Clinics that treat stroke patients need a table on which a patient trains a weak arm by playing games on a screen. The patient pushes a handle over the table top with one hand or both, using their own strength, and the table reads the movement. Weak arms have to be carried, and a patient who lets go must come to no harm. Many patients arrive in a wheelchair. One therapist sets height and slope with one hand while the patient sits there, and wheels the table to the next room.

The seller is a small maker of therapy equipment, a sheet, tube and machining shop. It has no money for moulds or press tools, and two people assemble each table.

| Need | Target or limit |
|---|---|
| Yearly volume | 100 |
| Hand travel | at least 540 mm across, 270 mm away |
| Arms carried | both forearms, 8.3 kg together |
| Hand loads | 200 N level push on the grip in any direction, without tipping; 200 N down on one forearm rest; 30 N m twist on the handle |
| Speed of limp arms toward the patient | at most 0.5 m/s |
| Position reading | within 1 mm |
| Height of the level top | 840 mm or lower, adjustable by at least 220 mm |
| Slope toward the patient | 0 to at least 25° |
| Knee depth under the level top | at least 400 mm |
| Wheelchair that drives in | 620 mm wide |
| Door that it passes | 900 mm clear |
| Stability when moved | 10° slope (IEC 60601-1) |
| Mass | at most 50 kg |
| Supply and enclosure | 230 V, at most 200 W, IP20 |
| Screen | 24 inch, VESA 75 |

# The design

**What the hand does to the table**

The worst push comes fully raised, at full reach and about 19° of slope. The middle of the upright grip is then 880 + 369 = 1249 mm above the floor, so 200 N makes 250 N m. The other hard case is a patient who lets go on a steep top. Handle and two limp arms, 11.3 kg, pull down a 31° slope with 11.3 × 9.81 × sin 31° = 57 N.

**Four choices of layout**

| Question | Taken | Rejected, and why |
|---|---|---|
| Guiding the handle | beam on two cross rails, carriage along the beam | Arm swinging from a pivot 100 mm behind the field: it must swing 70° each way for 540 mm, and carries the far corner's load on a 458 mm overhang |
| Standing firm sideways | narrow base with fold-out stabilisers | Fixed wide base: at 56 kg it needs 455 mm each side plus 30 mm of castor trail, 970 mm in all, too wide for the door. Ballast on the narrow base: about 20 kg |
| Lifting | two telescopic legs | One middle column stands where the knees go |
| Slowing limp arms | one-way governor | A friction brake would also resist the patient's push away |

**A base that a wheelchair enters**

Two feet and a rear tube form a U, open to the front, with 688 mm between the castor heads. Each leg stands on an outrigger under its foot. With the handle in the middle, a fore-and-aft push puts 200 × 1.169 / 2 = 117 N m of twist into each outrigger. At one side it can put up to 200 × 1.169 × 572 / 544 = 246 N m into one, or 43 MPa of shear. Caps welded over its ends keep the section square.

With castors trailing inward, the front wheels touch 575 mm ahead of the legs: 56 × 9.81 × 0.575 = 316 N m against 250, if the mass centre lies over the legs. It may lie up to 120 mm ahead of them, which weighing and a tipping test must confirm. The feet are this long because the table must also stand at the 50 kg allowed: that asks for 250 / (50 × 9.81) = 0.51 m at least. Wheels at 495 mm would give only 243 N m there; these give 282. Against a push away the rear wheels, 545 mm behind the legs, are the weaker end: 299 N m, or 267 at 50 kg. The mass centre may lie at most 90 mm behind the legs, or 35 mm at 50 kg, which the same weighing and test must confirm. Sideways the wheels alone give 336 mm, or 185 N m, so the stabilisers reach out to 635 mm. With the beam at one side, the slanting edge from stabiliser to rear wheel is the weakest: about 511 mm, or 281 N m. At 50 kg it would give only about 250, and the stabilisers would have to reach farther. Folded, they stand in the knee room, in the way of the patient's legs until they are out.

**Height and slope**

The outer legs are 55 mm tubes that slide over 40 mm ones on acetal strips. Set screws take up the tubes' tolerance. Each leg hides a 750 N actuator. With the handle at one side and 200 N on the outer cuff, one leg carries 211 + 38 + 233 = 482 N. The actuators' screws lock themselves.

One 1500 N actuator tilts the deck on a lever of at least 174 mm, which gives 261 N m. The push asks 200 × 0.369 = 74 N m. The deck and what it carries, 34.5 kg, would ask 68 N m even if centred 200 mm off the axis.

At the lowest height and steepest slope, the front lobes come down to about 440 mm above the floor, into the thighs. A safety edge under the rim therefore stops lowering and steepening.

**Beam, belts and a runaway arm**

The cross rails give 600 mm and the beam rail 305 mm. Brackets and stem pass through 7.5 mm slots, too narrow for a finger. The front rail bed stays loose until the finished beam has run it parallel.

Belts turn 1024-line encoders: 40 mm a turn across and 42 mm along, so one line is 0.04 mm. The reach encoder stays in the beam, so no cable runs out to the carriage.

On the reach pulley, 57 N makes 57 × 0.0067 = 0.38 N m. The governor brakes about that at 600 rpm, which is 0.42 m/s. The shock absorber then stops 1 J of motion plus 57 N × 25 mm in its 25 mm stroke, with just under 100 N on average. If the belt breaks, it takes 57 × 0.305 = 17 J of its 28. But the arms then reach it at √(2 × 57 × 0.28 / 11.3) = 1.7 m/s, so a second belt with its own governor must hold the carriage. Absorber and encoder fill the free side of the beam, which has to be widened for it.

**The handle's thin neck**

The stem must pass the covers' slot, so its neck is 5 mm thick and 56 mm long. A side push bends it with 200 × 164.5 = 32.9 N m, or 141 MPa. The 12 mm pin above sees 167 MPa. Stainless 304 yields near 205 MPa, so the stem is tempered 42CrMo4.

Forearm bars on a steel yoke carry two turning cuffs. The handle swivels 10° each way and each cuff 30°.

**Pieces without hard tools**

| Pieces | Material | Process | What it asks of the shape |
|---|---|---|---|
| Base, legs, forearm bars | stainless 304 | sawn tube and laser-cut plate; base and legs welded | square cuts; the legs' pivot holes reamed after welding |
| Deck frame, post | mild steel S235 | sawn, welded, painted | access holes for screws inside tubes |
| Walls, brackets, covers, cuffs | aluminium 5052 | laser, folded or rolled | constant thickness, open bends |
| Beds, core, mounts, carriage, stabilisers | aluminium 6061 | milled | flat bar, few set-ups |
| Stem; cuff pivots and pulley shafts | 42CrMo4; stainless 303 | turned, then milled | round about one axis |
| Deck boards | plywood | routed, painted | rounded inner corners |
| Deck strips | acrylic | laser | flat |
| Skirt | ABS | bent hot over a wooden form | one height throughout |
| Glides | acetal | sawn strip | drilled pockets |

Rails, blocks, actuators, castors, encoders, belts, governor, absorber, monitor, computer and power supply are bought.

**Power and leads**

The supply feeds the board 5 A, the monitor 1 A and the computer 0.9 A: 24 × 6.9 = 166 W. Lift and tilt never run together. The stop button cuts the motor relay, and a second relay closes only while a key is held. Four such keys on the right wall raise, lower, steepen and flatten, so one hand sets height and slope. The beam's two leads run in an energy chain of 20 mm radius, eight times their diameter.

**Assembly and service**

1. Weld base and leg frame, join them, and set the glides.
2. Build the deck on its frame; fit the beam, run it through, then screw down the front bed.
3. Close the skin, fit the electrics tray, and pin the deck to the legs.
4. Fit covers, handle, cuffs, speakers and monitor.

Four screws free the middle deck panel, and six the electrics tray.

**Check against the brief**

| Target | Verdict |
|---|---|
| 100 a year | met: no moulds or press tools |
| Hand travel | met: 600 × 305 mm |
| Forearms, 8.3 kg | met by calculation: 81 N × 0.11 m = 8.9 N m, or 53 MPa in the handle's 12 mm pin |
| 200 N push | to be tested in all directions; 316 against 250 N m at the front, 299 at the rear and 281 on the slant behind a stabiliser, if the mass centre lies over the legs with the beam in the middle |
| 200 N on a rest, 30 N m twist | 12 mm pin at 130 MPa under 200 N × 0.11 m, neck at about 68 MPa of shear under the twist; whole handle to be tested |
| Limp arms | **missed** if the only belt breaks: 1.7 m/s; about 0.42 m/s while it holds, to be tested |
| 1 mm reading | 0.04 mm a line; belt stretch to be tested |
| Height | met: 760 to 1010 mm |
| Slope | met: 0 to 31° |
| Knee depth | met: 475 mm to the cross tube |
| Wheelchair | met as far as the stabilisers' hinges, 65 mm ahead of the legs' axes: 688 mm, with the front castors turned in line |
| Door | met: 806 mm over the stop button, handle in the middle |
| 10° slope | met: with 300 mm to the wheels, the mass centre could lie 1.7 m up |
| Mass | **missed**: 13.4 + 7.5 + 1 + 27.5 + 4 + 3 = 56.4 kg, estimated, against 49 planned |
| Supply | 166 W on the 24 V side; the draw from the mains is to be tested |
| IP20 | to be tested; the running slots are 7.5 mm |
| Screen | met: 531 × 299 mm, which is 24 inch; VESA 75 |

The excess mass also holds the table down: at 50 kg the front would give 282 N m instead of 316, the rear 267 instead of 299, and the slant behind a stabiliser about 250 instead of 281. Does the buyer accept 56 kg, and the little that a second belt adds, in a table that is wheeled and not carried? Folded, and with the beam at one side, the table resists about 130 N sideways, enough for wheeling only. At full reach about 40 mm remain for the fingers between grips and monitor, which is why the swivel is so small; it has no sensor. At the near end the forearm bars overhang the deck, so the patient sits a few centimetres back.

**A single belt**

The model below has no second belt. Still to be worked out are its run past absorber and encoder, the width of the beam that takes it, and the carriage, end faces and covers to match. No table goes to a clinic until this is built and tested with one belt cut, the longer feet have passed the tipping test, and the buyer has accepted the mass.

design.py (build123d, millimetres) builds the pieces and their assembly, and ends with product, the parts list, where each made piece names the folder of its shop programs. Part 1 of 5:

FILE: design.py
"""Arm trainer: a handlebar on a measuring gantry, on a deck that lifts and tilts."""

import functools
import math

from build123d import *


# Deck coordinates: u to the right, v away from the patient, w out of the deck, zero at the middle of the strips' top.

# ---- Axes
LIFT_STROKE, LIFT_UP = 250, 220  # stroke, and how much of it is out
TILT, TILT_MOST = 25, 31
PIVOT_Z = 850  # tilt axis above the floor
PIVOT_V, PIVOT_W = 20, -130  # tilt axis in the deck
HANDLE_U, HANDLE_V = -247, -142
TRAVERSE_HALF = 300
REACH_TRAVEL, ABSORBER_STROKE = 305, 25  # the absorber brakes the last of the way toward the patient
REACH_FROM = HANDLE_V - ABSORBER_STROKE
REACH_TO = REACH_FROM + REACH_TRAVEL
SWIVEL = 10  # to each side; at full reach this leaves 40 for the fingers between every grip and the monitor

# ---- Threads and tube
PITCH = {3: 0.5, 4: 0.7, 5: 0.8, 6: 1, 8: 1.25, 10: 1.5}
CLEAR = {3: 3.4, 4: 4.5, 5: 5.5, 6: 6.6, 8: 9, 10: 11}
CORE = {3: 2.5, 4: 3.3, 5: 4.2, 6: 5, 8: 6.8, 10: 8.5}
TUBE_WALL, THIN_WALL, TUBE_R = 2, 1.5, 3
HEAD_ROOM = 8  # round the head of an M4 screw
LEAD_IN, END_CHAMFER = 0.4, 1
PRESS, SEAT_PRESS = 0.02, 0.01  # on a dowel, and on a ball bearing
NUT_STRIP_L, NUT_STRIP_W, NUT_STRIP_PITCH = 60, 24, 40  # takes two M5 screws inside a tube
RIVET_NUTS = {4: (6, 9, 1, 11, 4.5, 4.7), 5: (7, 10, 1, 13, 5.5, 5.6)}  # by thread: hole, head, head's height, length, threaded length, neck
RIVET_HOLE, RIVET_HEAD = [{d: sizes[k] for d, sizes in RIVET_NUTS.items()} for k in (0, 2)]
CLINCH_HOLE, STANDOFF_HOLE, EARTH_STUD_D = {3: 4.2, 4: 5.4}, 4.2, 4
WASHER_T = 0.8  # ISO 7089 M4 and ISO 7093 M3
VENT_D = 4  # lets the air out of a tube that is welded shut

# ---- Base: a U that is open to the front, so that a wheelchair rolls in between the feet
# It is no wider than the deck, and rolls straight through a door. For use, a stabiliser is folded out on each side and pinned.
CASTOR_H, CASTOR_Y = 100, 590  # from the foot's middle
CASTOR_PLATE_W, CASTOR_PLATE_L, CASTOR_PLATE_T = 33, 36, 8  # in the foot; the castor's head clamps the wall against it
FOOT_X, FOOT_Y, FOOT_W, FOOT_H, FOOT_L = 366, -15, 40, 60, 1250  # the front wheels touch 575 ahead of the legs, against tipping
FOOT_Z = CASTOR_H + FOOT_H / 2
SQUARE = 40  # tube of outriggers, base tube, inner legs, leg arms and cross tube
BASE_TUBE_Y = 300  # behind the footrests
OUTRIGGER_Z, OUTRIGGER_TOE = CASTOR_H - SQUARE / 2, 30  # under the foot; how far it runs on past the leg's middle
CAP_W, CAP_T, CAP_R = 38, 1.5, 2  # welded all round over both ends of each outrigger; they keep its section square under the leg's torque
ROD_HOLE = 20.25
INNER_LEG_L = 456
INNER_LEG_TOP = CASTOR_H + INNER_LEG_L

# ---- Stabilisers, in front of the legs. Folded, they stand in the knee room, so that nobody sits down before they are out
STAB_T, STAB_H, STAB_FOLD = 16, 32, 150
STAB_HINGE, STAB_LOCK, STAB_KNEE, STAB_REACH = 26, 50, 70, 315  # the hinge from the foot's inner wall; lock pin, knee and levelling foot from the hinge
STAB_X, STAB_Y, STAB_Z = FOOT_X - FOOT_W / 2 - STAB_HINGE, -50, CASTOR_H + FOOT_H + STAB_H / 2
STAB_PIN_D, STAB_PIN_HOLE = 8, 8.1
LOCK_GRIP, LOCK_TIP, LOCK_SHOULDER, LOCK_HANDLE_L, LOCK_HANDLE_H, LOCK_PULL = 30, 8, 2.5, 40, 15, 45
TOE_L, TOE_H, TOE_Z = 24, 16, 28  # its underside over the floor
CHEEK_T, CHEEK_GAP, CHEEK_RIM, CHEEK_DROP, CHEEK_LEG, CHEEK_PLAY = 6, 17, 12, 40, 6, 0.4

# ---- Legs
LEG_X, LEG, LEG_L = 272, 55, 480  # at its lowest it ends 26 above the outrigger
LEG_TOP = PIVOT_Z - 24
# Four glides in each outer leg: the front one lies on the wall, and set screws bring the other three to the inner leg, whatever the tubes' true sizes. The tube's seam lies at the rear
GLIDE_W, GLIDE_L, GLIDE_T, GLIDE_PLAY = 25, 180, 4, 0.05
FRONT_GLIDE_T = (LEG - SQUARE) / 2 - TUBE_WALL - GLIDE_PLAY
GLIDE_SPAN, GLIDE_SCREW_X, GLIDE_SCREW_L, GLIDE_POCKET_D, GLIDE_FLOOR = 160, 6.5, 5, 5.2, 2.5
GLIDE_SCREWS = [(s * GLIDE_SCREW_X, k * GLIDE_SPAN / 2) for k in (-1, 1) for s in (-1, 1)]
FRONT_GLIDE_SCREWS = GLIDE_SCREWS[:2]  # these only peg it
LIFT_SHUT, LIFT_CASE_D, LIFT_ROD_D, LIFT_EYE, EYE_SLEEVE_L = 486, 33, 20, 20, 15  # in-line actuator
LIFT_PIN_D, LIFT_PIN_HOLE = 8, 8.1
LIFT_PIN_Z = OUTRIGGER_Z + LIFT_SHUT + LIFT_UP
TUBE_SPARE, WELD_SPARE = 1, 2  # by which a clevis pin's grip passes the width of a tube, or of a welded fork; a shim under the clip, picked to suit, takes it up
SHIM_D = {6.35: 12, 8: 14, 12: 18}  # by pin
LEG_CABLE_Z, LEG_GROMMET = 796, 12
PLATE_T = 5  # forks, lugs and nut strips
FORK_W, FORK_LAP, FORK_R, TILT_PIN_D = 44, 28, 18, 12
FORK_SHIM_T = 2  # each pivot block has 9 of play in its fork. Four shims, shared out to suit, locate the left one; the right one floats
ANCHOR_Y, ANCHOR_DROP, ANCHOR_RISE = 156, 104, 22  # lower eye of the tilt actuator, from the tilt axis and over the cross tube
CROSS_TUBE_Z = PIVOT_Z - ANCHOR_DROP - ANCHOR_RISE - SQUARE / 2  # two arms hold it back from the legs, for 475 of knee room
LUG_GAP, LUG_R, LUG_ROOT, EYE_PIN_D, EYE_PIN_HOLE = 21, 12, 32, 6.35, 6.35  # 1/4 inch, as the actuator's eyes
DECK_EYE_W = -118

# ---- Deck
DECK_W, DECK_H = 780, 100
FIELD_V, NOTCH_V, NOTCH_U = 240, 260, 345  # black field, and the strips' notches
LOBE_V, LOBE_R, BELLY_R, BELLY_ANGLE = -310, 88, 530, 28
REAR_V, REAR_R = 410, 100
REAR_NOTCH_W, REAR_NOTCH_V = 300, 320
STRIP_T, PLY_T, SKIRT_T = 3, 12, 3
PLY_UNDER = -STRIP_T - PLY_T
PLY_U = DECK_W / 2 - SKIRT_T
SLOT_W = 7.5  # too narrow for a finger
PANEL_PLAY, PANEL_TONGUE, ROUTED_R = 0.5, 5, 4  # the lift-out panel between the two boards
WOOD_PILOT, WOOD_DEPTH, WOOD_CLEAR = 2.5, 8.5, 4.2
SHEET_T = 1.5
WALL_T, WALL_V, WALL_TOP, WALL_BOTTOM = 2, 305, 30, 14  # side walls and their flanges
DECK_SCREW_U, PANEL_SCREW_V, BOARD_SCREW_V, DRIVER_HOLE = PLY_U - 22, 115, 296, 10
WALL_DECK_SCREWS = [(DECK_SCREW_U, s * v) for s in (-1, 1) for v in (PANEL_SCREW_V, BOARD_SCREW_V)]
PANEL_SCREWS = [(s * DECK_SCREW_U, k * PANEL_SCREW_V) for s in (-1, 1) for k in (-1, 1)]
SKIRT_SCREW_V, SKIRT_SCREW_W = 280, (-36, -80)
PANEL_W, PANEL_HOLE = -55, 16.2  # buttons in the right wall
STOP_V, BUTTON_V = -155, (-75, -50, -15, 10)
INLET_U, EARTH_U, INLET_SINK_D = 205, 150, 6.72  # in the rear wall
WALL_INSIDE = REAR_V - SKIRT_T  # of the rear wall
STAY_U, STAY_W, STAY_TOP, STAY_BOTTOM = (-276, -92, 92, 276), 24, 36, 20  # four stays tie the rear wall to board and bottom cover
STAY_BOARD_V, STAY_COVER_V = WALL_INSIDE - STAY_TOP + 8, WALL_INSIDE - STAY_BOTTOM + 7
STAY_BOARD_SCREWS, STAY_COVER_SCREWS = [[(u, v) for u in STAY_U] for v in (STAY_BOARD_V, STAY_COVER_V)]
# Safety edge under the rim, round both lobes and back to the legs. It switches in 3, and leads the skirt by 20 when flat and 12 at full tilt
EDGE_W, EDGE_H, EDGE_INSET, EDGE_END_V = 15, 20, 11.5, 0
EDGE_LEAD_U, EDGE_LEAD_HOLE = 236, 6
EARTH_V, COVER_EARTH = 60, (325, 20)  # earth points of side walls and frame, and of the bottom cover
VENT_L, VENT_W, VENT_PITCH, WALL_VENTS = 40, 4, 12, 12

# ---- Deck frame
FRAME_W, FRAME_H = 40, 20
BED_W, BED_T, BED_TOP, RAIL_V = 40, 19.5, -58, 205
BED_L = 2 * (PLY_U - WALL_T)
BED_WEB, BED_FLANGE, BED_RELIEF_L, BED_RELIEF_R = 12, 4.5, 496, 10  # between the bearers it is milled to a T
SHOULDER_H = 2  # each rail is pushed against a milled shoulder
FLOAT_HOLE, WALL_FLOAT_HOLE = 7.5, 6.5  # the front bed floats on its M6 and M5 screws until the gantry has run it parallel
FRAME_TOP = BED_TOP - BED_T
FRAME_UNDER = FRAME_TOP - FRAME_H
COVER_TOP, BULKHEAD_UNDER = FRAME_UNDER - RIVET_HEAD[4], FRAME_TOP + RIVET_HEAD[4]  # both lie on rivet nuts
FRONT_TUBE_V, REAR_TUBE_V, STRUT_V = -245, 345, 350
BEARER_L = 2 * REAR_TUBE_V + FRAME_W
BED_SCREW_Y, BED_END_Y, ACCESS_D = 11, 10, 12
BLOCK_W, BLOCK_L, BLOCK_R, BLOCK_LEAD_IN, BLOCK_SCREW_V, BUSH_D = 44, 64, 16, 1.5, 20, 14  # pivot block
BULKHEAD_V, BULKHEAD_L, BULKHEAD_FOOT, BULKHEAD_TOP, BULKHEAD_SCREW_V = 282, 704, 36, 26, 255
BULKHEAD_DECK_SCREWS = [(u, BOARD_SCREW_V) for u in (-210, -70, 70, 210)]
DECK_SCREWS = [(s * u, s * v) for s in (1, -1) for u, v in WALL_DECK_SCREWS + BULKHEAD_DECK_SCREWS]
COVER_SCREW_V, COVER_SCREW_U = (-320, -100, 130, REAR_TUBE_V), 120
COVER_SCREWS = [(s * LEG_X, v) for s in (-1, 1) for v in COVER_SCREW_V] + [(s * COVER_SCREW_U, v) for s in (-1, 1) for v in (FRONT_TUBE_V, REAR_TUBE_V)]
GLAND_HOLE, GLANDS = 12.2, [(-222, 110), (222, 110), (222, 75)]  # M12, for the leads of the left lift, right lift and tilt
TIE_HOLE, TIE_W, TIE_T = 3.5, 2.5, 1

# ---- Energy chain for the beam's two leads; it lies on the rear bulkhead's foot, between the web and a guide
TROUGH_W = BULKHEAD_UNDER + SHEET_T
CHAIN_V, CHAIN_W, CHAIN_H, CHAIN_WALL, CHAIN_R, CHAIN_TAB = 271, 15, 10, 1.5, 20, 16
CHAIN_STRAIGHT, CHAIN_SCREW_U = TRAVERSE_HALF + 10, (4, 12)  # both runs together; the screws in each end's tab
CHAIN_BEND_U = (HANDLE_U - CHAIN_STRAIGHT) / 2
CHAIN_TOP = TROUGH_W + 2 * CHAIN_R + CHAIN_H
LEAD_D = 2.5  # the chain bends them at 8 diameters
GUIDE_L, GUIDE_H, GUIDE_GAP, GUIDE_SCREW_V = 260, 15, 1.5, 253
GUIDE_SCREWS = [(u, GUIDE_SCREW_V) for u in (20 - GUIDE_L, -20)]
TROUGH_SCREWS = [(u, CHAIN_V) for u in CHAIN_SCREW_U] + GUIDE_SCREWS
TROUGH_TIE_U, TROUGH_TIE_ROOM = 40, (SHEET_T + LEAD_D + 0.1, 6)  # holds the leads at the fixed end
DRIVER_T, DRIVER_W, DRIVER_SCREWS = 2, 12, [(-26.5, 222), (-26.5, 239)]  # reaches round the rear bracket's neck to the moving end

# ---- Electrics tray
TRAY_W, TRAY_L, TRAY_T, TRAY_V, TRAY_LAP = 404, 334, 2, 15, 17
TRAY_TOP = COVER_TOP - SHEET_T
TRAY_SCREWS = [(s * (TRAY_W - TRAY_LAP) / 2, TRAY_V + k * 115) for s in (-1, 1) for k in (-1, 0, 1)]
SUPPLY_AT, COMPUTER_AT, BOARD_AT = (-40, 102), (-115, -70), (85, -70)
COMPUTER_W, COMPUTER_L, COMPUTER_H, VESA = 115, 107, 36, 75  # VESA MIS-D 75 on computer and monitor
BOARD_W, BOARD_L, BOARD_T, BOARD_RIM, STANDOFF_L = 130, 100, 1.6, 5, 8
BOARD_HOLES = [(s * (BOARD_W / 2 - BOARD_RIM), k * (BOARD_L / 2 - BOARD_RIM)) for s in (-1, 1) for k in (-1, 1)]
BOARD_SOCKETS = {"supply": (44, 40), "stop": (55, -20), "edge": (56, -30), "right lift": (23, 41), "tilt": (-3, 41), "left lift": (-29, 41), "keys": (44, -42),
                 "traverse": (24, -42), "traverse home": (8, -42), "reach": (-8, -42), "reach home": (-24, -42), "usb": (-62, -16)}

# ---- Monitor, post and speakers
POST_W, POST_D, POST_TOP = 140, 40, 375
POST_PLAY = 5  # all round, in the rear board; it passes the post's rivet nuts and grommets
POST_GROMMET, POST_CABLE_W, POST_SCREW_W = 25, (-48, 218), (301, 341)
SCREEN_W, SCREEN_H, SCREEN_V, SCREEN_UP, SCREEN_LEAN = 531, 299, 248, 321, 9
BEZEL, CHIN, BEZEL_BEVEL, MONITOR_RIM_T, MONITOR_T = 11, 19, 2.5, 18, 48
MONITOR_SOCKET_DROP, COMPUTER_PORTS = 90, (-30, 0, 30)
ARM_T, ARM_H, ARM_L = 2, 120, 68  # monitor bracket
SPEAKER_U, SPEAKER_V, SPEAKER_W, SPEAKER_H, SPEAKER_D, SPEAKER_R, CONE_H = 248, 300, 82, 106, 76, 32, 66
SPEAKER_CABLE_V, SPEAKER_SLOT = 392, (22, 10)  # lets a USB-A plug through

# ---- Beam
BEAM_W, BEAM_TOP, BEAM_UNDER, BEAM_L = 136, 62, 4, 508
BRACKET_T, BRACKET_R, BRACKET_NECK, BRACKET_TOE = 5, 7.5, 64, 22  # the foot is longer than its rail block, and meets the buffers
CORE_W, CORE_T = 60, 11.5
CORE_TOP = BEAM_UNDER + CORE_T
NOSE_SCREWS = [(u, CORE_TOP - CORE_T / 2) for u in (-20, 0, 20)]
NOSE_SINK_D = 9
BEAM_COVER_T, BEAM_COVER_PLAY, TAB_L, TAB_SCREW_U, TAB_SCREW_W = 2, 0.5, 22, 55, (20, 46)  # each cover is screwed to the end faces by its tabs
TAB_PLAY = 0.2  # at each end, for the paint
CABLE_NOTCH_W, CABLE_NOTCH_H, LEADS_U, NECK_TIE_W = 10, 11, (33.5, 36.5), -18  # way out for the beam's two leads

# ---- Rails and measuring drives; x runs along the rail, z up from its seat
RAIL_PITCH, RAIL_H, RAIL_BLOCK_L, RAIL_BLOCK_HOLES, RAIL_BLOCK_STEP = 60, 28, 61.4, 26, 62  # size 15 profile rail
BUFFER_D, BUFFER_H, BUFFER_STUD, BUFFER_Z = 15, 8, 10, 32  # at the height of bracket and carriage, over the blocks' end caps
CARRIAGE_L = RAIL_BLOCK_STEP + BRACKET_NECK
TRAVERSE_STOP = TRAVERSE_HALF + BRACKET_NECK / 2 + BUFFER_H
REACH_IDLER = REACH_FROM - CARRIAGE_L / 2 - 3
REACH_REAR_STOP = REACH_TO + CARRIAGE_L / 2 + BUFFER_H
REACH_MIDDLE = (REACH_IDLER + REACH_REAR_STOP) / 2
CROSS_RAIL_L, BEAM_RAIL_L = 670, 435  # the blocks' end seals stay on the rails when a buffer is squeezed to half its height
CROSS_RAIL_HOLES = [RAIL_PITCH * (k - 5) for k in range(11)]
BEAM_RAIL_HOLES = [REACH_MIDDLE + RAIL_PITCH * (k - 3) for k in range(7)]
BELT_Y, BELT_W, BELT_IN, BELT_OUT, BELT_TURN = 30.5, 6, 6.11, 6.75, 40  # GT2 on 20 teeth: radii of land and back, mm a turn
BEAM_BELT_Y, BEAM_BELT_W, BEAM_BELT_IN, BEAM_BELT_OUT, BEAM_BELT_TURN = 32.5, 9, 6.3, 7.48, 42  # HTD 3M on 14 teeth, which carries the governor's pull
AXLE_X, AXLE_H, AXLE_D = 22, 21.2, 6
MOUNT_L, MOUNT_H, MOUNT_BACK = 42, 40, 11
MOUNT_PLATE_Y, MOUNT_WALL_Y = (-30.5, -26.5), (4.5, 17.5)
MOUNT_SCREWS, MOUNT_SINK_D, MOUNT_SINK, KEY_HOLE = [(MOUNT_BACK / 2, -7), (MOUNT_BACK / 2, 7)], 7.5, 7, 6.2
AXLE_BEARING_D, AXLE_FROM, AXLE_TO, AXLE_COLLAR_D, AXLE_COLLAR_L = 13, -8, 48, 8, 1.5
AXLE_FLAT, AXLE_FLAT_FROM = 2.5, 38.5  # from the axis; drives the governor
AXLE_SHOULDER = MOUNT_WALL_Y[0] - 1  # against the inner bearing, whose flange is 1 thick
ENCODER_D, ENCODER_L, ENCODER_SPIGOT, ENCODER_PCD = 38, 35, 20, 30
ENCODER_SCREWS = [(ENCODER_PCD / 2 * math.cos(math.radians(a)), ENCODER_PCD / 2 * math.sin(math.radians(a))) for a in (0, 120, 240)]
COUPLING_Y, COUPLING_L, COUPLING_SCREWS = -23.5, 25, (4, 21)
HOME_Y, HOME_Z, HOME_L, HOME_OUT, HOME_PITCH = -14, 7.5, 25, 2, 0.5
IDLER_L, IDLER_Y, IDLER_THREAD = 20, (-14, 25.5), 8
IDLER_FLANGE_D, BEAM_IDLER_FLANGE_D = 15, 16
CLAMP_L, CLAMP_W, CLAMP_T, CLAMP_SCREW, CLAMP_X = 20, 20, 6, 6.5, 14  # one clamp for each end of a belt
BEAM_CLAMP_W, BEAM_CLAMP_SCREW = 25, 9
BELT_GROOVE_W, BELT_GROOVE_DEPTH = BEAM_BELT_W + 1, 0.75  # under the carriage, for the belt's back
CLAMP_HOLE = 5.5  # on an M3 screw, lets a belt's two clamps slide by more than a tooth to tension it; the beam's belt is set to 35 N
CARRIAGE_T, CARRIAGE_W, CARRIAGE_CLAMP_X, STRIKER_X, STRIKER_Y = 8, 56, -38, 30, -54  # the striker is the wing that meets the absorber
# The handle with two limp arms, 11.3 kg, pulls down the steepest deck with 57 N, or 0.38 N m at the reach pulley. A one-way governor there holds it to about 600 rpm, which is 0.42 m/s and 1 J.
# Under 0.3 m/s, and away from the patient, it runs free.
GOVERNOR_D, GOVERNOR_L, GOVERNOR_Y, GOVERNOR_HUB, GOVERNOR_HUB_OUT, GOVERNOR_EAR_T = 34, 22, 42, 12, 3, 3
GOVERNOR_EARS = [(s * 15, 15) for s in (-1, 1)]
ANGLE_T, ANGLE_X, ANGLE_TOE, ANGLE_H, ANGLE_SCREWS = 2, (-12, 42), 19, 41, [(-6, 24.5), (9, 24.5)]  # the governor's bracket
# The absorber ends that run with under 100 N. Should the belt break, it takes the 17 J of a free fall.
ABSORBER_D, ABSORBER_PITCH, ABSORBER_L, ABSORBER_ROD, ABSORBER_Y, ABSORBER_OUT = 14, 1.5, 100, 4, -41, 8
ABSORBER_NOSE = REACH_FROM + STRIKER_X
HOLDER_L, HOLDER_W, HOLDER_H, HOLDER_FOOT, HOLDER_TOE = 40, 20, 42, 15, 22  # absorber mount
HOLDER_X = ABSORBER_NOSE - ABSORBER_OUT - HOLDER_L / 2
HOLDER_SCREWS = [(s * 13, 16.5) for s in (-1, 1)]

# ---- Handle, heights in w
STEM_D, STEM_FOOT, STEM_NECK_H, STEM_COLLAR, NECK_T = 56, 4, 8, 6, 5
STEM_UNDER = CORE_TOP + RAIL_H + CARRIAGE_T
COLLAR_TOP = STEM_UNDER + STEM_FOOT + STEM_NECK_H + STEM_COLLAR
YOKE_T = 8
YOKE_TOP = COLLAR_TOP + 1 + YOKE_T
PIN_D, PIN_SHOULDER, BEARING_D, BEARING_T, SPACER_L, SPACER_BORE, SPACER_PLAY = 12, 16, 28, 8, 14, 24, 0.1  # 6001 bearings
STACK = 2 * BEARING_T + SPACER_L
GROOVE_D, GROOVE_W, PIN_TIP = 11.5, 1.1, 3.5  # DIN 471
PEG_D, PEG_L, PEG_R = 6, 14, 18
HUB_FLANGE_D, HUB_FLANGE_T, HUB_D, HUB_SHOULDER, HUB_HEAD_D, HUB_TOP, HUB_PCD = 58, 6, 38, 112, 32, 150, 47
HUB_ROOM_D, HUB_ROOM_H, HUB_NECK, HUB_EDGE = 23, 4.5, 118, 2
HUB_SCREWS = [(HUB_PCD / 2 * math.cos(math.radians(a)), HUB_PCD / 2 * math.sin(math.radians(a))) for a in (60, 120, 240, 300)]
BAR_D, BAR_WALL, BAR_L, BAR_W, BAR_HOLE = 20, 3, 394, 134, 20.25
GRIP_D, GRIP_BORE, GRIP_END, GRIP_RIB = 25, 19.4, 3, 11  # the grips are stretched on
UPRIGHT_L, UPRIGHT_BORE, UPRIGHT_FLOOR, BOLT_D, BOLT_L, BOLT_HOLE = 140, 14, 44, 8, 80, 8.2  # one bolt holds upright and crossbar
SPLAY, FOREARM, FOREARM_FROM, FOREARM_TO = 34, 35, 32, 207
FOREARM_STRIP, FOREARM_CUFF, FOREARM_SIDE_HOLES, YOKE_R = 65, 110, (165, 185), 96
FOREARM_SCREWS = [FOREARM_STRIP + s * NUT_STRIP_PITCH / 2 for s in (-1, 1)]
CUFF_L, CUFF_LIP_L, CUFF_T, CUFF_FLAT, CUFF_R, CUFF_ANGLE, CUFF_LIP, CUFF_TURN = 100, 48, 3, 16, 38, 65, 14, (-12, 0)
PAD_T, PAD_LIP, CUFF_CORNER = 4, 1, 5
STRAP_T, STRAP_W, STRAP_TAIL, STRAP_PLAY = 2.2, 38, 13, 0.1
CUFF_BAR, CUFF_SLOT_W, CUFF_SLOT_L = 8.5, 4, 40  # each strap is looped round the bar over this slot
# Each cuff turns in two bushes. With the handle's swivel a forearm has 40 degrees to each side; the traverse asks 37
CUFF_SWING, CUFF_PIN_D, CUFF_PIN_PLAY, CUFF_SHIM_T = 30, 12, 0.05, 1
DISC_D, DISC_T, DISC_PEG_R, DISC_NOTCH_R, DISC_CORNER, DISC_SCREW_R, CUFF_HOLE = 38, 5, 17, 13.5, 2.2, 14.5, 4.8  # the head of the cuff's pivot

# ---- Frames
DECK = Pos(0, 0, PIVOT_Z) * Rot(TILT, 0, 0) * Pos(0, -PIVOT_V, -PIVOT_W)
GANTRY = DECK * Pos(HANDLE_U, 0, 0)
HANDLE = GANTRY * Pos(0, HANDLE_V, 0)
TRAVERSE = DECK * Pos(0, RAIL_V, BED_TOP)
REACH = GANTRY * Pos(0, 0, CORE_TOP) * Rot(0, 0, 90)
MONITOR_IN_DECK = Pos(0, SCREEN_V, SCREEN_UP) * Rot(-SCREEN_LEAN, 0, 0) * Pos(0, MONITOR_T, 0)
UP, DOWN, RIGHT, LEFT, BACK, FRONT = (0, 0, 1), (0, 0, -1), (1, 0, 0), (-1, 0, 0), (0, 1, 0), (0, -1, 0)
ON, UNDER = (Align.CENTER, Align.CENTER, Align.MIN), (Align.CENTER, Align.CENTER, Align.MAX)


def facing(point, way, up=None):
    """A place on a face that looks along way; its y points up, if that is given."""
    return Location(Plane(origin=point, x_dir=Vector(up).cross(Vector(way)) if up else None, z_dir=way))


def bore(d, depth):
    Cylinder(d / 2, depth, align=UNDER, mode=Mode.SUBTRACT)


def tapped(d, depth):
    """A blind thread, with its core hole three pitches deeper."""
    bore(d, depth)
    bore(CORE[d], depth + 3 * PITCH[d])


def box_section(w, h, wall=TUBE_WALL):
    with BuildSketch() as section:
        RectangleRounded(w, h, TUBE_R)
        RectangleRounded(w - 2 * wall, h - 2 * wall, TUBE_R - wall, mode=Mode.SUBTRACT)
    return section.sketch


def sheet_section(start, heading, steps, t):
    """The section of bent sheet, t thick to the left of its course. A step is a flat's length, or (angle to the left, inside radius)."""
    here, way = Vector(start), Vector(1, 0).rotate(Axis.Z, heading)
    with BuildSketch() as section:
        with BuildLine():
            Line(here, here + way.rotate(Axis.Z, 90) * t)
            for step in steps:
                left = way.rotate(Axis.Z, 90)
                if isinstance(step, tuple):
                    angle, r = step
                    centre = here + left * (r + t if angle > 0 else -r)
                    for face in (here, here + left * t):
                        ThreePointArc(*[centre + (face - centre).rotate(Axis.Z, angle * k / 2) for k in range(3)])
                    here, way = centre + (here - centre).rotate(Axis.Z, angle), way.rotate(Axis.Z, angle)
                else:
                    for face in (here, here + left * t):
                        Line(face, face + way * step)
                    here += way * step
            Line(here, here + way.rotate(Axis.Z, 90) * t)
        make_face()
    return section.sketch


def flank_v(u, inset):
    """The v of the straight between belly cut-out and lobe."""
    slope = math.radians(BELLY_ANGLE)
    return LOBE_V - (LOBE_R - inset + (u - DECK_W / 2 + LOBE_R) * math.sin(slope)) / math.cos(slope)


def flank_length():
    slope = math.radians(BELLY_ANGLE)
    return (DECK_W / 2 - LOBE_R - (LOBE_R + BELLY_R) * math.sin(slope)) / math.cos(slope)


def deck_outline(inset):
    """The deck seen from above: two lobes and the belly cut-out in front, round corners behind."""
    side = DECK_W / 2 - inset
    with BuildSketch() as outline:
        Polygon((-side, REAR_V - inset), (-side, flank_v(side, inset)), (0, flank_v(0, inset)), (side, flank_v(side, inset)), (side, REAR_V - inset), align=None)
        fillet(outline.vertices().group_by(Axis.Y)[-1], REAR_R - inset)
        fillet(outline.vertices().group_by(Axis.Y)[0], LOBE_R - inset)
        fillet(outline.vertices().filter_by(lambda corner: abs(corner.X) < 1), BELLY_R + inset)
    return outline.sketch


# ======== Base and legs


def make_foot():
    with BuildPart() as foot:
        extrude(Plane.XZ * box_section(FOOT_W, FOOT_H, THIN_WALL), amount=FOOT_L / 2, both=True)
        with Locations(*[facing((0, s * CASTOR_Y, -FOOT_H / 2), DOWN) for s in (-1, 1)]):
            bore(CLEAR[10], THIN_WALL)
    return foot.part


def make_castor_plate():
    with BuildPart() as plate:
        with BuildSketch():
            RectangleRounded(CASTOR_PLATE_W, CASTOR_PLATE_L, 3)
            Circle(5, mode=Mode.SUBTRACT)  # M10
        extrude(amount=CASTOR_PLATE_T)
    return plate.part


def make_outrigger():
    """Zero under its leg; it runs to +x, and the foot lies across its end."""
    with BuildPart() as tube:
        extrude(Plane.YZ.offset(-OUTRIGGER_TOE) * box_section(SQUARE, SQUARE), amount=OUTRIGGER_TOE + FOOT_X + FOOT_W / 2 - LEG_X)
        with Locations((0, 0, SQUARE / 2)):
            bore(ROD_HOLE, TUBE_WALL)
        with Locations(facing((0, SQUARE / 2, 0), BACK)):
            bore(LIFT_PIN_HOLE, SQUARE)
    return tube.part


def make_outrigger_cap():
    """Covers half the tube's wall, which leaves a corner for the bead."""
    with BuildPart() as cap:
        with BuildSketch():
            RectangleRounded(CAP_W, CAP_W, CAP_R)
        extrude(amount=CAP_T)
    return cap.part


def vented_tube(half, wall):
    with BuildPart() as tube:
        extrude(Plane.YZ * box_section(SQUARE, SQUARE, wall), amount=half, both=True)
        with Locations(facing((0, 0, -SQUARE / 2), DOWN)):
            bore(VENT_D, wall)
    return tube.part


def make_base_tube():
    return vented_tube(FOOT_X - FOOT_W / 2, THIN_WALL)


def make_inner_leg():
    with BuildPart() as leg:
        extrude(box_section(SQUARE, SQUARE), amount=INNER_LEG_L)
    return leg.part


def make_stabiliser():
    """Zero on its hinge; x points outward and y up. Folded, its mitred heel lies on the foot's inner wall."""
    half, sole, fold = STAB_H / 2, TOE_Z - STAB_Z, math.radians(STAB_FOLD)
    heel = [((STAB_HINGE + y * math.sin(fold)) / math.cos(fold), y) for y in (half, -half)]
    inner, outer = STAB_REACH - TOE_L / 2, STAB_REACH + TOE_L / 2
    with BuildPart() as arm:
        with BuildSketch():
            Polygon(*heel, (STAB_KNEE, -half), (inner - TOE_H / 2, sole), (outer, sole), (outer, sole + TOE_H), (inner, sole + TOE_H), (STAB_KNEE + 10, half), align=None)
            fillet(vertices().filter_by(lambda corner: 0 < corner.X < outer - 1), 10)
            fillet(vertices().filter_by(lambda corner: not 0 < corner.X < outer - 1), 3)
            with Locations((0, 0), (STAB_LOCK, 0)):
                Circle(STAB_PIN_HOLE / 2, mode=Mode.SUBTRACT)
        extrude(amount=STAB_T / 2, both=True)
        with Locations(facing((STAB_REACH, sole, 0), FRONT)):
            bore(8, TOE_H)  # M8
    return arm.part


def make_cheek():
    """Zero as for the stabiliser. A pair straddles each foot and is welded to its top and both its walls."""
    top, outer = -STAB_H / 2, STAB_HINGE + FOOT_W + CHEEK_PLAY
    end = outer + CHEEK_LEG
    with BuildPart() as cheek:
        with BuildSketch():
            Polygon((-CHEEK_RIM, CHEEK_RIM), (-CHEEK_RIM, -CHEEK_RIM), (STAB_HINGE - CHEEK_LEG, -CHEEK_DROP), (STAB_HINGE, -CHEEK_DROP), (STAB_HINGE, top),
                    (outer, top), (outer, -CHEEK_DROP), (end, -CHEEK_DROP), (end, CHEEK_RIM), align=None)
            fillet(vertices().filter_by(lambda corner: abs(corner.Y) < CHEEK_RIM + 1), 8)
            fillet(vertices().filter_by(lambda corner: abs(corner.Y - top) < 1), TUBE_R)
            with Locations((0, 0), (STAB_LOCK, 0)):
                Circle(STAB_PIN_HOLE / 2, mode=Mode.SUBTRACT)
        extrude(amount=CHEEK_T)
    return cheek.part


def glide_strip(t, screws):
    """Along y; it slides on z = 0, and the set screws' tips stand in its pockets."""
    with BuildPart() as glide:
        Box(GLIDE_W, GLIDE_L, t, align=ON)
        with Locations(*[(x, y, t) for x, y in screws]):
            bore(GLIDE_POCKET_D, t - GLIDE_FLOOR)
    return glide.part


def make_glide():
    return glide_strip(GLIDE_T, GLIDE_SCREWS)


def make_front_glide():
    return glide_strip(FRONT_GLIDE_T, FRONT_GLIDE_SCREWS)


def glide_place(way):
    """The middle of the sliding face of a glide that lies this way from the leg's axis, from the leg's top."""
    return facing(Vector(way) * (SQUARE / 2 + GLIDE_PLAY) + Vector(0, 0, GLIDE_L / 2 - LEG_L), way, UP)


def glide_screw_places():
    """Where each set screw's tip stands, from the leg's top."""
    return [glide_place(way) * Pos(x, y, GLIDE_FLOOR) for way in (LEFT, RIGHT, BACK, FRONT) for x, y in (FRONT_GLIDE_SCREWS if way == FRONT else GLIDE_SCREWS)]


def make_outer_leg():
    """Zero at its top."""
    with BuildPart() as leg:
        extrude(box_section(LEG, LEG), amount=-LEG_L)
        with Locations(*[tip * Pos(0, 0, LEG / 2 - SQUARE / 2 - GLIDE_PLAY - GLIDE_FLOOR) for tip in glide_screw_places()]):
            bore(5, TUBE_WALL)  # M5
        with Locations(facing((LEG / 2, 0, LIFT_PIN_Z - LEG_TOP), RIGHT)):
            bore(LIFT_PIN_HOLE, LEG)
        with Locations(facing((0, LEG / 2, LEG_CABLE_Z - LEG_TOP), BACK)):
            bore(LEG_GROMMET, TUBE_WALL)
    return leg.part


def make_leg_arm():
    """Zero on the leg's axis; it runs from the leg's rear face to the cross tube."""
    with BuildPart() as arm:
        extrude(Plane.XZ.offset(-LEG / 2) * box_section(SQUARE, SQUARE), amount=ANCHOR_Y + SQUARE / 2 - LEG / 2, dir=BACK)
    return arm.part


def make_cross_tube():
    return vented_tube(LEG_X - SQUARE / 2, THIN_WALL)


def eye_plate(root, length, r):
    """A plate that narrows from its root at x = -length to a round end about the origin."""
    reach = math.hypot(length, root / 2)
    lean = math.atan2(root / 2, length) - math.asin(r / reach)
    tip = (r * math.sin(lean), r * math.cos(lean))
    with BuildSketch() as plate:
        with BuildLine():
            Polyline(tip, (-length, root / 2), (-length, -root / 2), (tip[0], -tip[1]))
            ThreePointArc(tip, (r, 0), (tip[0], -tip[1]))
        make_face()
    return plate.sketch


def lug(root, length, r, hole):
    with BuildPart() as plate:
        extrude(eye_plate(root, length, r), amount=PLATE_T, dir=UP)
        with Locations((0, 0, PLATE_T)):
            bore(hole, PLATE_T)
    return plate.part


def make_fork():
    return lug(FORK_W, PIVOT_Z - LEG_TOP + FORK_LAP, FORK_R, TILT_PIN_D)


def make_anchor_lug():
    return lug(LUG_ROOT, ANCHOR_RISE, LUG_R, EYE_PIN_HOLE)


def make_deck_lug():
    return lug(LUG_ROOT, FRAME_UNDER - DECK_EYE_W, LUG_R, EYE_PIN_HOLE)


def make_pivot_block():
    """Zero on the tilt axis, which is its z; the face at -x lies against the bearer."""
    height = FRAME_UNDER - PIVOT_W
    with BuildPart() as block:
        with BuildSketch():
            add(eye_plate(BLOCK_L, height - 10, BLOCK_R))
            with Locations((5 - height, 0)):
                Rectangle(10, BLOCK_L)
        extrude(amount=BLOCK_W / 2, both=True)
        chamfer(block.edges().group_by(Axis.Z)[0] + block.edges().group_by(Axis.Z)[-1], BLOCK_LEAD_IN)
        Hole(BUSH_D / 2)
        chamfer(block.edges().filter_by(GeomType.CIRCLE).filter_by(lambda e: abs(e.radius - BUSH_D / 2) < 0.01), LEAD_IN)
        with Locations(*[facing((-height, s * BLOCK_SCREW_V, 0), LEFT) for s in (-1, 1)]):
            tapped(6, 12)
    return block.part


# ======== Deck frame


def make_bearer():
    """Along v, zero under the deck's middle."""
    top, under = FRAME_H / 2, -FRAME_H / 2
    with BuildPart() as bearer:
        extrude(Plane.XZ * box_section(FRAME_W, FRAME_H), amount=BEARER_L / 2, both=True)
        for v in [s * RAIL_V + k * BED_SCREW_Y for s in (-1, 1) for k in (-1, 1)]:  # the beds' screws go in from below
            with Locations((0, v, top)):
                bore(FLOAT_HOLE if v < 0 else CLEAR[6], TUBE_WALL)
            with Locations(facing((0, v, under), DOWN)):
                bore(ACCESS_D, TUBE_WALL)
        for v in (PIVOT_V - BLOCK_SCREW_V, PIVOT_V + BLOCK_SCREW_V):  # the pivot block's from above
            with Locations((0, v, top)):
                bore(ACCESS_D, TUBE_WALL)
            with Locations(facing((0, v, under), DOWN)):
                bore(CLEAR[6], TUBE_WALL)
        with Locations(*[(0, v, top) for v in (-BULKHEAD_SCREW_V, EARTH_V, BULKHEAD_SCREW_V)], *[facing((0, v, under), DOWN) for v in COVER_SCREW_V]):
            bore(RIVET_HOLE[4], TUBE_WALL)
    return bearer.part


def make_frame_tube():
    with BuildPart() as tube:
        extrude(Plane.YZ * box_section(FRAME_W, FRAME_H), amount=LEG_X - FRAME_W / 2, both=True)
        with Locations(*[facing((s * COVER_SCREW_U, 0, -FRAME_H / 2), DOWN) for s in (-1, 1)]):
            bore(RIVET_HOLE[4], TUBE_WALL)
    return tube.part


def make_strut():
    """Stands on a bearer's end, under the corner of the deck on which a patient leans."""
    with BuildPart() as strut:
        extrude(box_section(FRAME_W, FRAME_H), amount=PLY_UNDER - FRAME_TOP)
    return strut.part


def make_post():
    """Stands on the rear frame tube; z is w."""
    with BuildPart() as post:
        extrude(Plane.XY.offset(FRAME_TOP) * box_section(POST_W, POST_D, THIN_WALL), amount=POST_TOP - FRAME_TOP)
        with Locations(*[facing((0, -POST_D / 2, w), FRONT) for w in POST_CABLE_W]):
            bore(POST_GROMMET, THIN_WALL)
        with Locations(*[facing((s * POST_W / 2, 0, w), (s, 0, 0)) for s in (-1, 1) for w in POST_SCREW_W]):
            bore(RIVET_HOLE[5], THIN_WALL)
    return post.part


def make_nut_strip():
    with BuildPart() as strip:
        with BuildSketch():
            RectangleRounded(NUT_STRIP_W, NUT_STRIP_L, 3)
            with GridLocations(1, NUT_STRIP_PITCH, 1, 2):
                Circle(2.5, mode=Mode.SUBTRACT)  # M5
        extrude(amount=PLATE_T)
    return strip.part


def mount_holes(front_stop, rear_stop):
    """Where the mounts at both ends are screwed down, along and across a rail."""
    return [(stop + s * x, y) for stop, s in ((front_stop, -1), (rear_stop, 1)) for x, y in MOUNT_SCREWS]


def make_rail_bed():
    """Its milled seat is z = 0."""
    with BuildPart() as bed:
        Box(BED_L, BED_W, BED_T, align=UNDER)
        with Locations((0, -BED_W / 2, 0)):
            Box(CROSS_RAIL_L, (BED_W - PROFILE_RAIL_WR) / 2, SHOULDER_H, align=(Align.CENTER, Align.MIN, Align.MIN))
        with BuildSketch(Plane.XY.offset(-BED_FLANGE)):
            with GridLocations(1, BED_WEB + BED_W, 1, 2):
                RectangleRounded(BED_RELIEF_L, BED_W, BED_RELIEF_R)
        extrude(amount=-BED_T, mode=Mode.SUBTRACT)
        with Locations(*[(x, 0) for x in CROSS_RAIL_HOLES], *mount_holes(-TRAVERSE_STOP, TRAVERSE_STOP)):
            tapped(4, 10)
        with Locations(*[facing((s * LEG_X, k * BED_SCREW_Y, -BED_T), DOWN) for s in (-1, 1) for k in (-1, 1)]):
            tapped(6, 12)
        with Locations(*[facing((s * BED_L / 2, k * BED_END_Y, -BED_T / 2), (s, 0, 0)) for s in (-1, 1) for k in (-1, 1)]):
            tapped(5, 12)
    return bed.part


# ======== Deck skin; these pieces are drawn in deck coordinates


def side_wall(buttons):
    r, height = WALL_T, PLY_UNDER - COVER_TOP
    corner = r + WALL_T
    steps = [WALL_BOTTOM - corner, (90, r), height - 2 * corner, (90, r), WALL_TOP - corner]
    with BuildPart() as wall:
        extrude(Plane.XZ * sheet_section((PLY_U - WALL_BOTTOM, COVER_TOP), 0, steps, WALL_T), amount=WALL_V, both=True)
        with Locations(*[(u, v, PLY_UNDER) for u, v in WALL_DECK_SCREWS]):
            bore(WOOD_CLEAR, WALL_T)
        with Locations(*[facing((PLY_U, s * RAIL_V + k * BED_END_Y, BED_TOP - BED_T / 2), RIGHT) for s in (-1, 1) for k in (-1, 1)]):
            bore(WALL_FLOAT_HOLE, WALL_T)
        with Locations(*[facing((PLY_U, s * SKIRT_SCREW_V, w), RIGHT) for s in (-1, 1) for w in SKIRT_SCREW_W]):
            bore(CLINCH_HOLE[4], WALL_T)
        with Locations(facing((PLY_U, EARTH_V, PANEL_W), RIGHT)):
            bore(EARTH_STUD_D, WALL_T)
        for v in buttons:
            with Locations(facing((PLY_U, v, PANEL_W), RIGHT)):
                bore(PANEL_HOLE, WALL_T)
    return wall.part


def make_left_wall():
    return side_wall(())


def make_right_wall():
    return side_wall((STOP_V, *BUTTON_V))


def make_bulkhead():
    """Carries a board beside its slot; the energy chain lies on the rear one's foot."""
    r, corner, foot = SHEET_T, 2 * SHEET_T, BULKHEAD_UNDER + SHEET_T
    steps = [BULKHEAD_FOOT - corner, (90, r), PLY_UNDER - BULKHEAD_UNDER - 2 * corner, (-90, r), BULKHEAD_TOP - r]
    with BuildPart() as bulkhead:
        extrude(Plane.YZ * sheet_section((BULKHEAD_V - BULKHEAD_FOOT, BULKHEAD_UNDER), 0, steps, SHEET_T), amount=BULKHEAD_L / 2, both=True)
        with Locations(*[(s * LEG_X, BULKHEAD_SCREW_V, foot) for s in (-1, 1)]):
            bore(CLEAR[4], SHEET_T)
        with Locations(*[(u, v, foot) for u, v in TROUGH_SCREWS]):
            bore(CLINCH_HOLE[3], SHEET_T)
        with Locations(*[(TROUGH_TIE_U, CHAIN_V + s * (TROUGH_TIE_ROOM[1] + TIE_T) / 2, foot) for s in (-1, 1)]):
            bore(TIE_HOLE, SHEET_T)
        with Locations(*[(u, v, PLY_UNDER) for u, v in BULKHEAD_DECK_SCREWS]):
            bore(WOOD_CLEAR, SHEET_T)
    return bulkhead.part


def make_chain_guide():
    """The trough's front wall, which is downhill when the deck tilts."""
    r, corner, toe = SHEET_T, 2 * SHEET_T, BULKHEAD_V - BULKHEAD_FOOT
    steps = [CHAIN_V - CHAIN_W / 2 - GUIDE_GAP - toe - corner, (90, r), GUIDE_H - corner]
    with BuildPart() as guide:
        extrude(Plane.YZ * sheet_section((toe, TROUGH_W), 0, steps, SHEET_T), amount=GUIDE_L, dir=LEFT)
        with Locations(*[(u, v, TROUGH_W + SHEET_T) for u, v in GUIDE_SCREWS]):
            bore(CLEAR[3], SHEET_T)
    return guide.part


def plywood(outline, screws):
    with BuildPart() as board:
        extrude(Plane.XY.offset(PLY_UNDER) * outline, amount=PLY_T, dir=UP)
        with Locations(*[facing((u, v, PLY_UNDER), DOWN) for u, v in screws]):
            bore(WOOD_PILOT, WOOD_DEPTH)
    return board.part


def make_deck():
    """The black field. With the beam at one side and four screws out, it is raised at the other side and drawn away: this bares rails, belt and electrics."""
    with BuildSketch() as outline:
        Rectangle(2 * PLY_U, 2 * (FIELD_V - PANEL_PLAY))
        Rectangle(2 * (NOTCH_U - PANEL_TONGUE), 2 * (NOTCH_V - SLOT_W))
        fillet(outline.vertices().filter_by(lambda corner: abs(corner.X) < NOTCH_U), ROUTED_R)
    return plywood(outline.sketch, PANEL_SCREWS)


def end_outline(side, inset, notch_u, r):
    """The front (-1) or rear (1) end of the deck, with the notch for the gantry."""
    with BuildSketch() as outline:
        add(deck_outline(inset))
        split(bisect_by=Plane.XZ.offset(-side * FIELD_V), keep=Keep.BOTTOM if side > 0 else Keep.TOP)
        RectangleRounded(2 * notch_u, 2 * NOTCH_V, r, mode=Mode.SUBTRACT)
    return outline.sketch


def make_front_board():
    return plywood(end_outline(-1, SKIRT_T, NOTCH_U + PANEL_TONGUE, ROUTED_R), [(u, v) for u, v in DECK_SCREWS if v == -BOARD_SCREW_V])


def make_rear_board():
    with BuildSketch() as outline:
        add(end_outline(1, SKIRT_T, NOTCH_U + PANEL_TONGUE, ROUTED_R))
        with Locations((0, REAR_TUBE_V)):
            RectangleRounded(POST_W + 2 * POST_PLAY, POST_D + 2 * POST_PLAY, ROUTED_R, mode=Mode.SUBTRACT)
        with Locations(*[(s * SPEAKER_U, SPEAKER_CABLE_V) for s in (-1, 1)]):
            SlotOverall(*SPEAKER_SLOT, mode=Mode.SUBTRACT)
    return plywood(outline.sketch, [(u, v) for u, v in DECK_SCREWS if v == BOARD_SCREW_V] + STAY_BOARD_SCREWS)


def make_front_strip():
    with BuildPart() as strip:
        extrude(end_outline(-1, 0, NOTCH_U, 2), amount=STRIP_T, dir=DOWN)
    return strip.part


def make_rear_strip():
    with BuildPart() as strip:
        with BuildSketch():
            add(end_outline(1, 0, NOTCH_U, 2))
            with Locations((0, REAR_V)):
                RectangleRounded(REAR_NOTCH_W, 2 * (REAR_V - REAR_NOTCH_V), 6, mode=Mode.SUBTRACT)
            with Locations(*[(s * SPEAKER_U, SPEAKER_CABLE_V) for s in (-1, 1)]):
                SlotOverall(*SPEAKER_SLOT, mode=Mode.SUBTRACT)
        extrude(amount=-STRIP_T)
    return strip.part


def make_skirt():
    side, lobe, flat = -LOBE_V - FIELD_V, (90 + BELLY_ANGLE, LOBE_R - SKIRT_T), flank_length()
    steps = [side, lobe, flat, (-2 * BELLY_ANGLE, BELLY_R), flat, lobe, side]
    with BuildPart() as skirt:
        extrude(Plane.XY.offset(-DECK_H) * sheet_section((-DECK_W / 2, -FIELD_V), -90, steps, SKIRT_T), amount=DECK_H - STRIP_T, dir=UP)
        with Locations(*[facing((s * DECK_W / 2, -SKIRT_SCREW_V, w), (s, 0, 0)) for s in (-1, 1) for w in SKIRT_SCREW_W]):
            bore(CLEAR[4], SKIRT_T)
    return skirt.part

def make_rear_wall():
    side, corner = REAR_V - REAR_R - FIELD_V, (90, REAR_R - SKIRT_T)
    steps = [side, corner, DECK_W - 2 * REAR_R, corner, side]
    with BuildPart() as wall:
        extrude(Plane.XY.offset(-DECK_H) * sheet_section((PLY_U + WALL_T, FIELD_V), 90, steps, WALL_T), amount=DECK_H - STRIP_T, dir=UP)
        with Locations(*[facing((s * (PLY_U + WALL_T), SKIRT_SCREW_V, w), (s, 0, 0)) for s in (-1, 1) for w in SKIRT_SCREW_W]):
            bore(CLEAR[4], WALL_T)
        with BuildSketch(Plane.XZ.offset(-WALL_INSIDE)):
            with Locations((INLET_U, PANEL_W)):
                RectangleRounded(IEC_INLET_SWITCH_CUT_W, IEC_INLET_SWITCH_CUT_H, 0.5)  # IEC 60320 C14 inlet
                with Locations(*[(x, 0) for x in IEC_INLET_SWITCH_SCREWS]):
                    Circle(CLEAR[3] / 2)
            with Locations((EARTH_U, PANEL_W)):
                Circle(EARTH_STUD_D / 2)
            with Locations(*[(u, w) for u in STAY_U for w in SKIRT_SCREW_W]):
                Circle(CLEAR[4] / 2)
            with Locations((sum(STAY_U[:2]) / 2, PANEL_W)):
                with GridLocations(VENT_PITCH, 1, WALL_VENTS, 1):
                    SlotOverall(VENT_L, VENT_W, rotation=90)
        extrude(amount=-WALL_T, mode=Mode.SUBTRACT)
    return wall.part


def make_wall_stay():
    """A channel inside the rear wall, at u = 0. Its lower flange is short, so that a driver reaches the board's screw."""
    r, corner = WALL_T, 2 * WALL_T
    steps = [STAY_BOTTOM - corner, (90, r), PLY_UNDER - COVER_TOP - 2 * corner, (90, r), STAY_TOP - corner]
    with BuildPart() as stay:
        extrude(Plane.YZ * sheet_section((WALL_INSIDE - STAY_BOTTOM, COVER_TOP), 0, steps, WALL_T), amount=STAY_W / 2, both=True)
        with Locations((0, STAY_BOARD_V, PLY_UNDER)):
            bore(WOOD_CLEAR, WALL_T)
        with Locations((0, STAY_COVER_V, COVER_TOP + WALL_T), *[facing((0, WALL_INSIDE, w), BACK) for w in SKIRT_SCREW_W]):
            bore(CLINCH_HOLE[4], WALL_T)
    return stay.part


def make_bottom_cover():
    with BuildPart() as cover:
        with BuildSketch(Plane.XY.offset(COVER_TOP)):
            add(deck_outline(SKIRT_T + 0.5))
            with Locations((0, TRAY_V)):
                RectangleRounded(TRAY_W - 2 * TRAY_LAP, TRAY_L - 2 * TRAY_LAP, 6, mode=Mode.SUBTRACT)
            with Locations(*[(s * LEG_X, PIVOT_V) for s in (-1, 1)]):
                RectangleRounded(BLOCK_W + 6, BLOCK_L + 4, 3, mode=Mode.SUBTRACT)
            with Locations((0, REAR_TUBE_V)):
                RectangleRounded(LUG_GAP + 2 * PLATE_T + 14, LUG_ROOT + 14, 3, mode=Mode.SUBTRACT)
            for places, d in ((COVER_SCREWS + STAY_COVER_SCREWS, CLEAR[4]), (TRAY_SCREWS, CLINCH_HOLE[4]), (GLANDS, GLAND_HOLE), (PANEL_SCREWS, DRIVER_HOLE), ([COVER_EARTH], EARTH_STUD_D),
                              ([(EDGE_LEAD_U, flank_v(EDGE_LEAD_U, EDGE_INSET))], EDGE_LEAD_HOLE)):
                with Locations(*places):
                    Circle(d / 2, mode=Mode.SUBTRACT)
        extrude(amount=-SHEET_T)
    return cover.part


def pattern(middle, offsets):
    return [(middle[0] + x, middle[1] + y) for x, y in offsets]


def square(side):
    return [(s * side / 2, k * side / 2) for s in (-1, 1) for k in (-1, 1)]


def make_tray():
    with BuildPart() as tray:
        with BuildSketch(Plane.XY.offset(TRAY_TOP)):
            with Locations((0, TRAY_V)):
                RectangleRounded(TRAY_W, TRAY_L, 8)
                with GridLocations(VENT_PITCH, 1, 22, 1):
                    SlotOverall(VENT_L, VENT_W, rotation=90, mode=Mode.SUBTRACT)
            with Locations(*TRAY_SCREWS, *pattern(SUPPLY_AT, POWER_SUPPLY_ENCLOSED_HOLES), *pattern(COMPUTER_AT, square(VESA))):
                Circle(CLEAR[4] / 2, mode=Mode.SUBTRACT)
            with Locations(*pattern(BOARD_AT, BOARD_HOLES)):
                Circle(STANDOFF_HOLE / 2, mode=Mode.SUBTRACT)
        extrude(amount=-TRAY_T)
    return tray.part


def make_control_board():
    with BuildPart() as board:
        with BuildSketch():
            Rectangle(BOARD_W, BOARD_L)
            with Locations(*BOARD_HOLES):
                Circle(1.6, mode=Mode.SUBTRACT)
        extrude(amount=BOARD_T)
    return board.part


def make_monitor_bracket():
    """Zero on the monitor's back; its legs lie beside the post."""
    half, corner = POST_W / 2 + RIVET_HEAD[5] + ARM_T, 2 * ARM_T
    steps = [ARM_L - corner, (90, ARM_T), 2 * (half - corner), (90, ARM_T), ARM_L - corner]
    holes = [(MONITOR_IN_DECK.inverse() * Pos(0, REAR_TUBE_V, w)).position for w in POST_SCREW_W]
    with BuildPart() as bracket:
        extrude(sheet_section((-half, ARM_L), -90, steps, ARM_T), amount=ARM_H / 2, both=True)
        fillet(bracket.edges().filter_by(Axis.X).group_by(Axis.Y)[-1], 10)
        with Locations(*[facing((x, 0, z), FRONT) for x, z in square(VESA)]):
            bore(CLEAR[4], ARM_T)
        with Locations(*[facing((s * half, hole.Y, hole.Z), (s, 0, 0)) for s in (-1, 1) for hole in holes]):
            bore(CLEAR[5], ARM_T)
    return bracket.part


# ======== Gantry and beam


def block_holes(x=0, y=0):
    return pattern((x, y), square(RAIL_BLOCK_HOLES))


def carriage_holes(outer):
    """Along and across the rail: the two reach blocks' outer four, or their inner four, which also hold the stem."""
    return [(s * (RAIL_BLOCK_STEP + (1 if outer else -1) * RAIL_BLOCK_HOLES) / 2, k * RAIL_BLOCK_HOLES / 2) for s in (-1, 1) for k in (-1, 1)]


def clamp_holes(x=0, y=0, belt_y=BELT_Y, screw=CLAMP_SCREW):
    return [(x + k * CLAMP_X, y + belt_y + s * screw) for k in (-1, 1) for s in (-1, 1)]


def beam_clamp_holes():
    return clamp_holes(CARRIAGE_CLAMP_X, 0, BEAM_BELT_Y, BEAM_CLAMP_SCREW)


def gantry_bracket(measuring):
    """Rises from a rail block through the slot, and is the beam's end face."""
    under, outside, corner = BED_TOP + RAIL_H, BEAM_L / 2 + BRACKET_T, BRACKET_R + BRACKET_T
    steps = [outside - corner - RAIL_V + BRACKET_TOE, (90, BRACKET_R), BEAM_UNDER - under - corner]
    with BuildPart() as bracket:
        extrude(Plane.YZ * sheet_section((RAIL_V - BRACKET_TOE, under), 0, steps, BRACKET_T), amount=BRACKET_NECK / 2, both=True)
        with BuildSketch(Plane.XZ.offset(-outside)):
            with Locations((0, (BEAM_TOP + BEAM_UNDER) / 2)):
                RectangleRounded(BEAM_W, BEAM_TOP - BEAM_UNDER, 2 * BEAM_COVER_T)
            if measuring:
                with Locations(((BRACKET_NECK + CABLE_NOTCH_W) / 2, BEAM_UNDER)):
                    RectangleRounded(CABLE_NOTCH_W, 2 * CABLE_NOTCH_H, 3, mode=Mode.SUBTRACT)
        extrude(amount=BRACKET_T)
        with Locations(*[facing((u, outside, w), BACK) for u, w in NOSE_SCREWS + [(s * TAB_SCREW_U, w) for s in (-1, 1) for w in TAB_SCREW_W]]):
            CounterSinkHole(CLEAR[4] / 2, NOSE_SINK_D / 2, BRACKET_T, 90)
        with Locations(*[(x, y, under + BRACKET_T) for x, y in block_holes(0, RAIL_V)]):
            bore(CLEAR[4], BRACKET_T)
        if measuring:
            with Locations(*[(x, y, under + BRACKET_T) for x, y in clamp_holes(0, RAIL_V)]):
                bore(CLAMP_HOLE, BRACKET_T)
            with Locations(*[(u, v, under + BRACKET_T) for u, v in DRIVER_SCREWS]):
                bore(3, BRACKET_T)  # M3
    return bracket.part


def make_front_bracket():
    return gantry_bracket(False)


def make_rear_bracket():
    return gantry_bracket(True)


def make_chain_driver():
    """Lies on the rear bracket's foot; the chain's moving end hangs under its tip."""
    (u, front), neck, (near, far) = DRIVER_SCREWS[0], -BRACKET_NECK / 2 - 2, (CHAIN_V - CHAIN_W / 2, CHAIN_V + CHAIN_W / 2)
    left, right, toe, heel, elbow = u - DRIVER_W / 2, u + DRIVER_W / 2, front - DRIVER_W / 2, DRIVER_SCREWS[1][1] + DRIVER_W / 2, DRIVER_SCREWS[1][1] - DRIVER_W / 2
    with BuildPart() as driver:
        with BuildSketch(Plane.XY.offset(CHAIN_TOP)):
            Polygon((left, toe), (right, toe), (right, heel), (neck, heel), (neck, near), (CHAIN_TAB + 2, near), (CHAIN_TAB + 2, far), (neck - DRIVER_W, far), (neck - DRIVER_W, elbow), (left, elbow), align=None)
            fillet(vertices(), 2)
            with Locations(*DRIVER_SCREWS):
                Circle(CLEAR[3] / 2, mode=Mode.SUBTRACT)
            with Locations(*[(u, CHAIN_V) for u in CHAIN_SCREW_U]):
                Circle(1.5, mode=Mode.SUBTRACT)  # M3
        extrude(amount=DRIVER_T)
    return driver.part


def make_beam_core():
    """Along x; its milled seat is z = 0."""
    with BuildPart() as core:
        Box(BEAM_L, CORE_W, CORE_T, align=UNDER)
        with Locations(*[(x, 0) for x in BEAM_RAIL_HOLES], *mount_holes(REACH_IDLER, REACH_REAR_STOP), *pattern((REACH_REAR_STOP, 0), ANGLE_SCREWS)):
            bore(4, CORE_T)  # M4
        with Locations(*pattern((HOLDER_X, ABSORBER_Y), HOLDER_SCREWS)):
            bore(5, CORE_T)  # M5
        with Locations(*[facing((s * BEAM_L / 2, u, -CORE_T / 2), (s, 0, 0)) for s in (-1, 1) for u, w in NOSE_SCREWS]):
            tapped(4, 10)
    return core.part
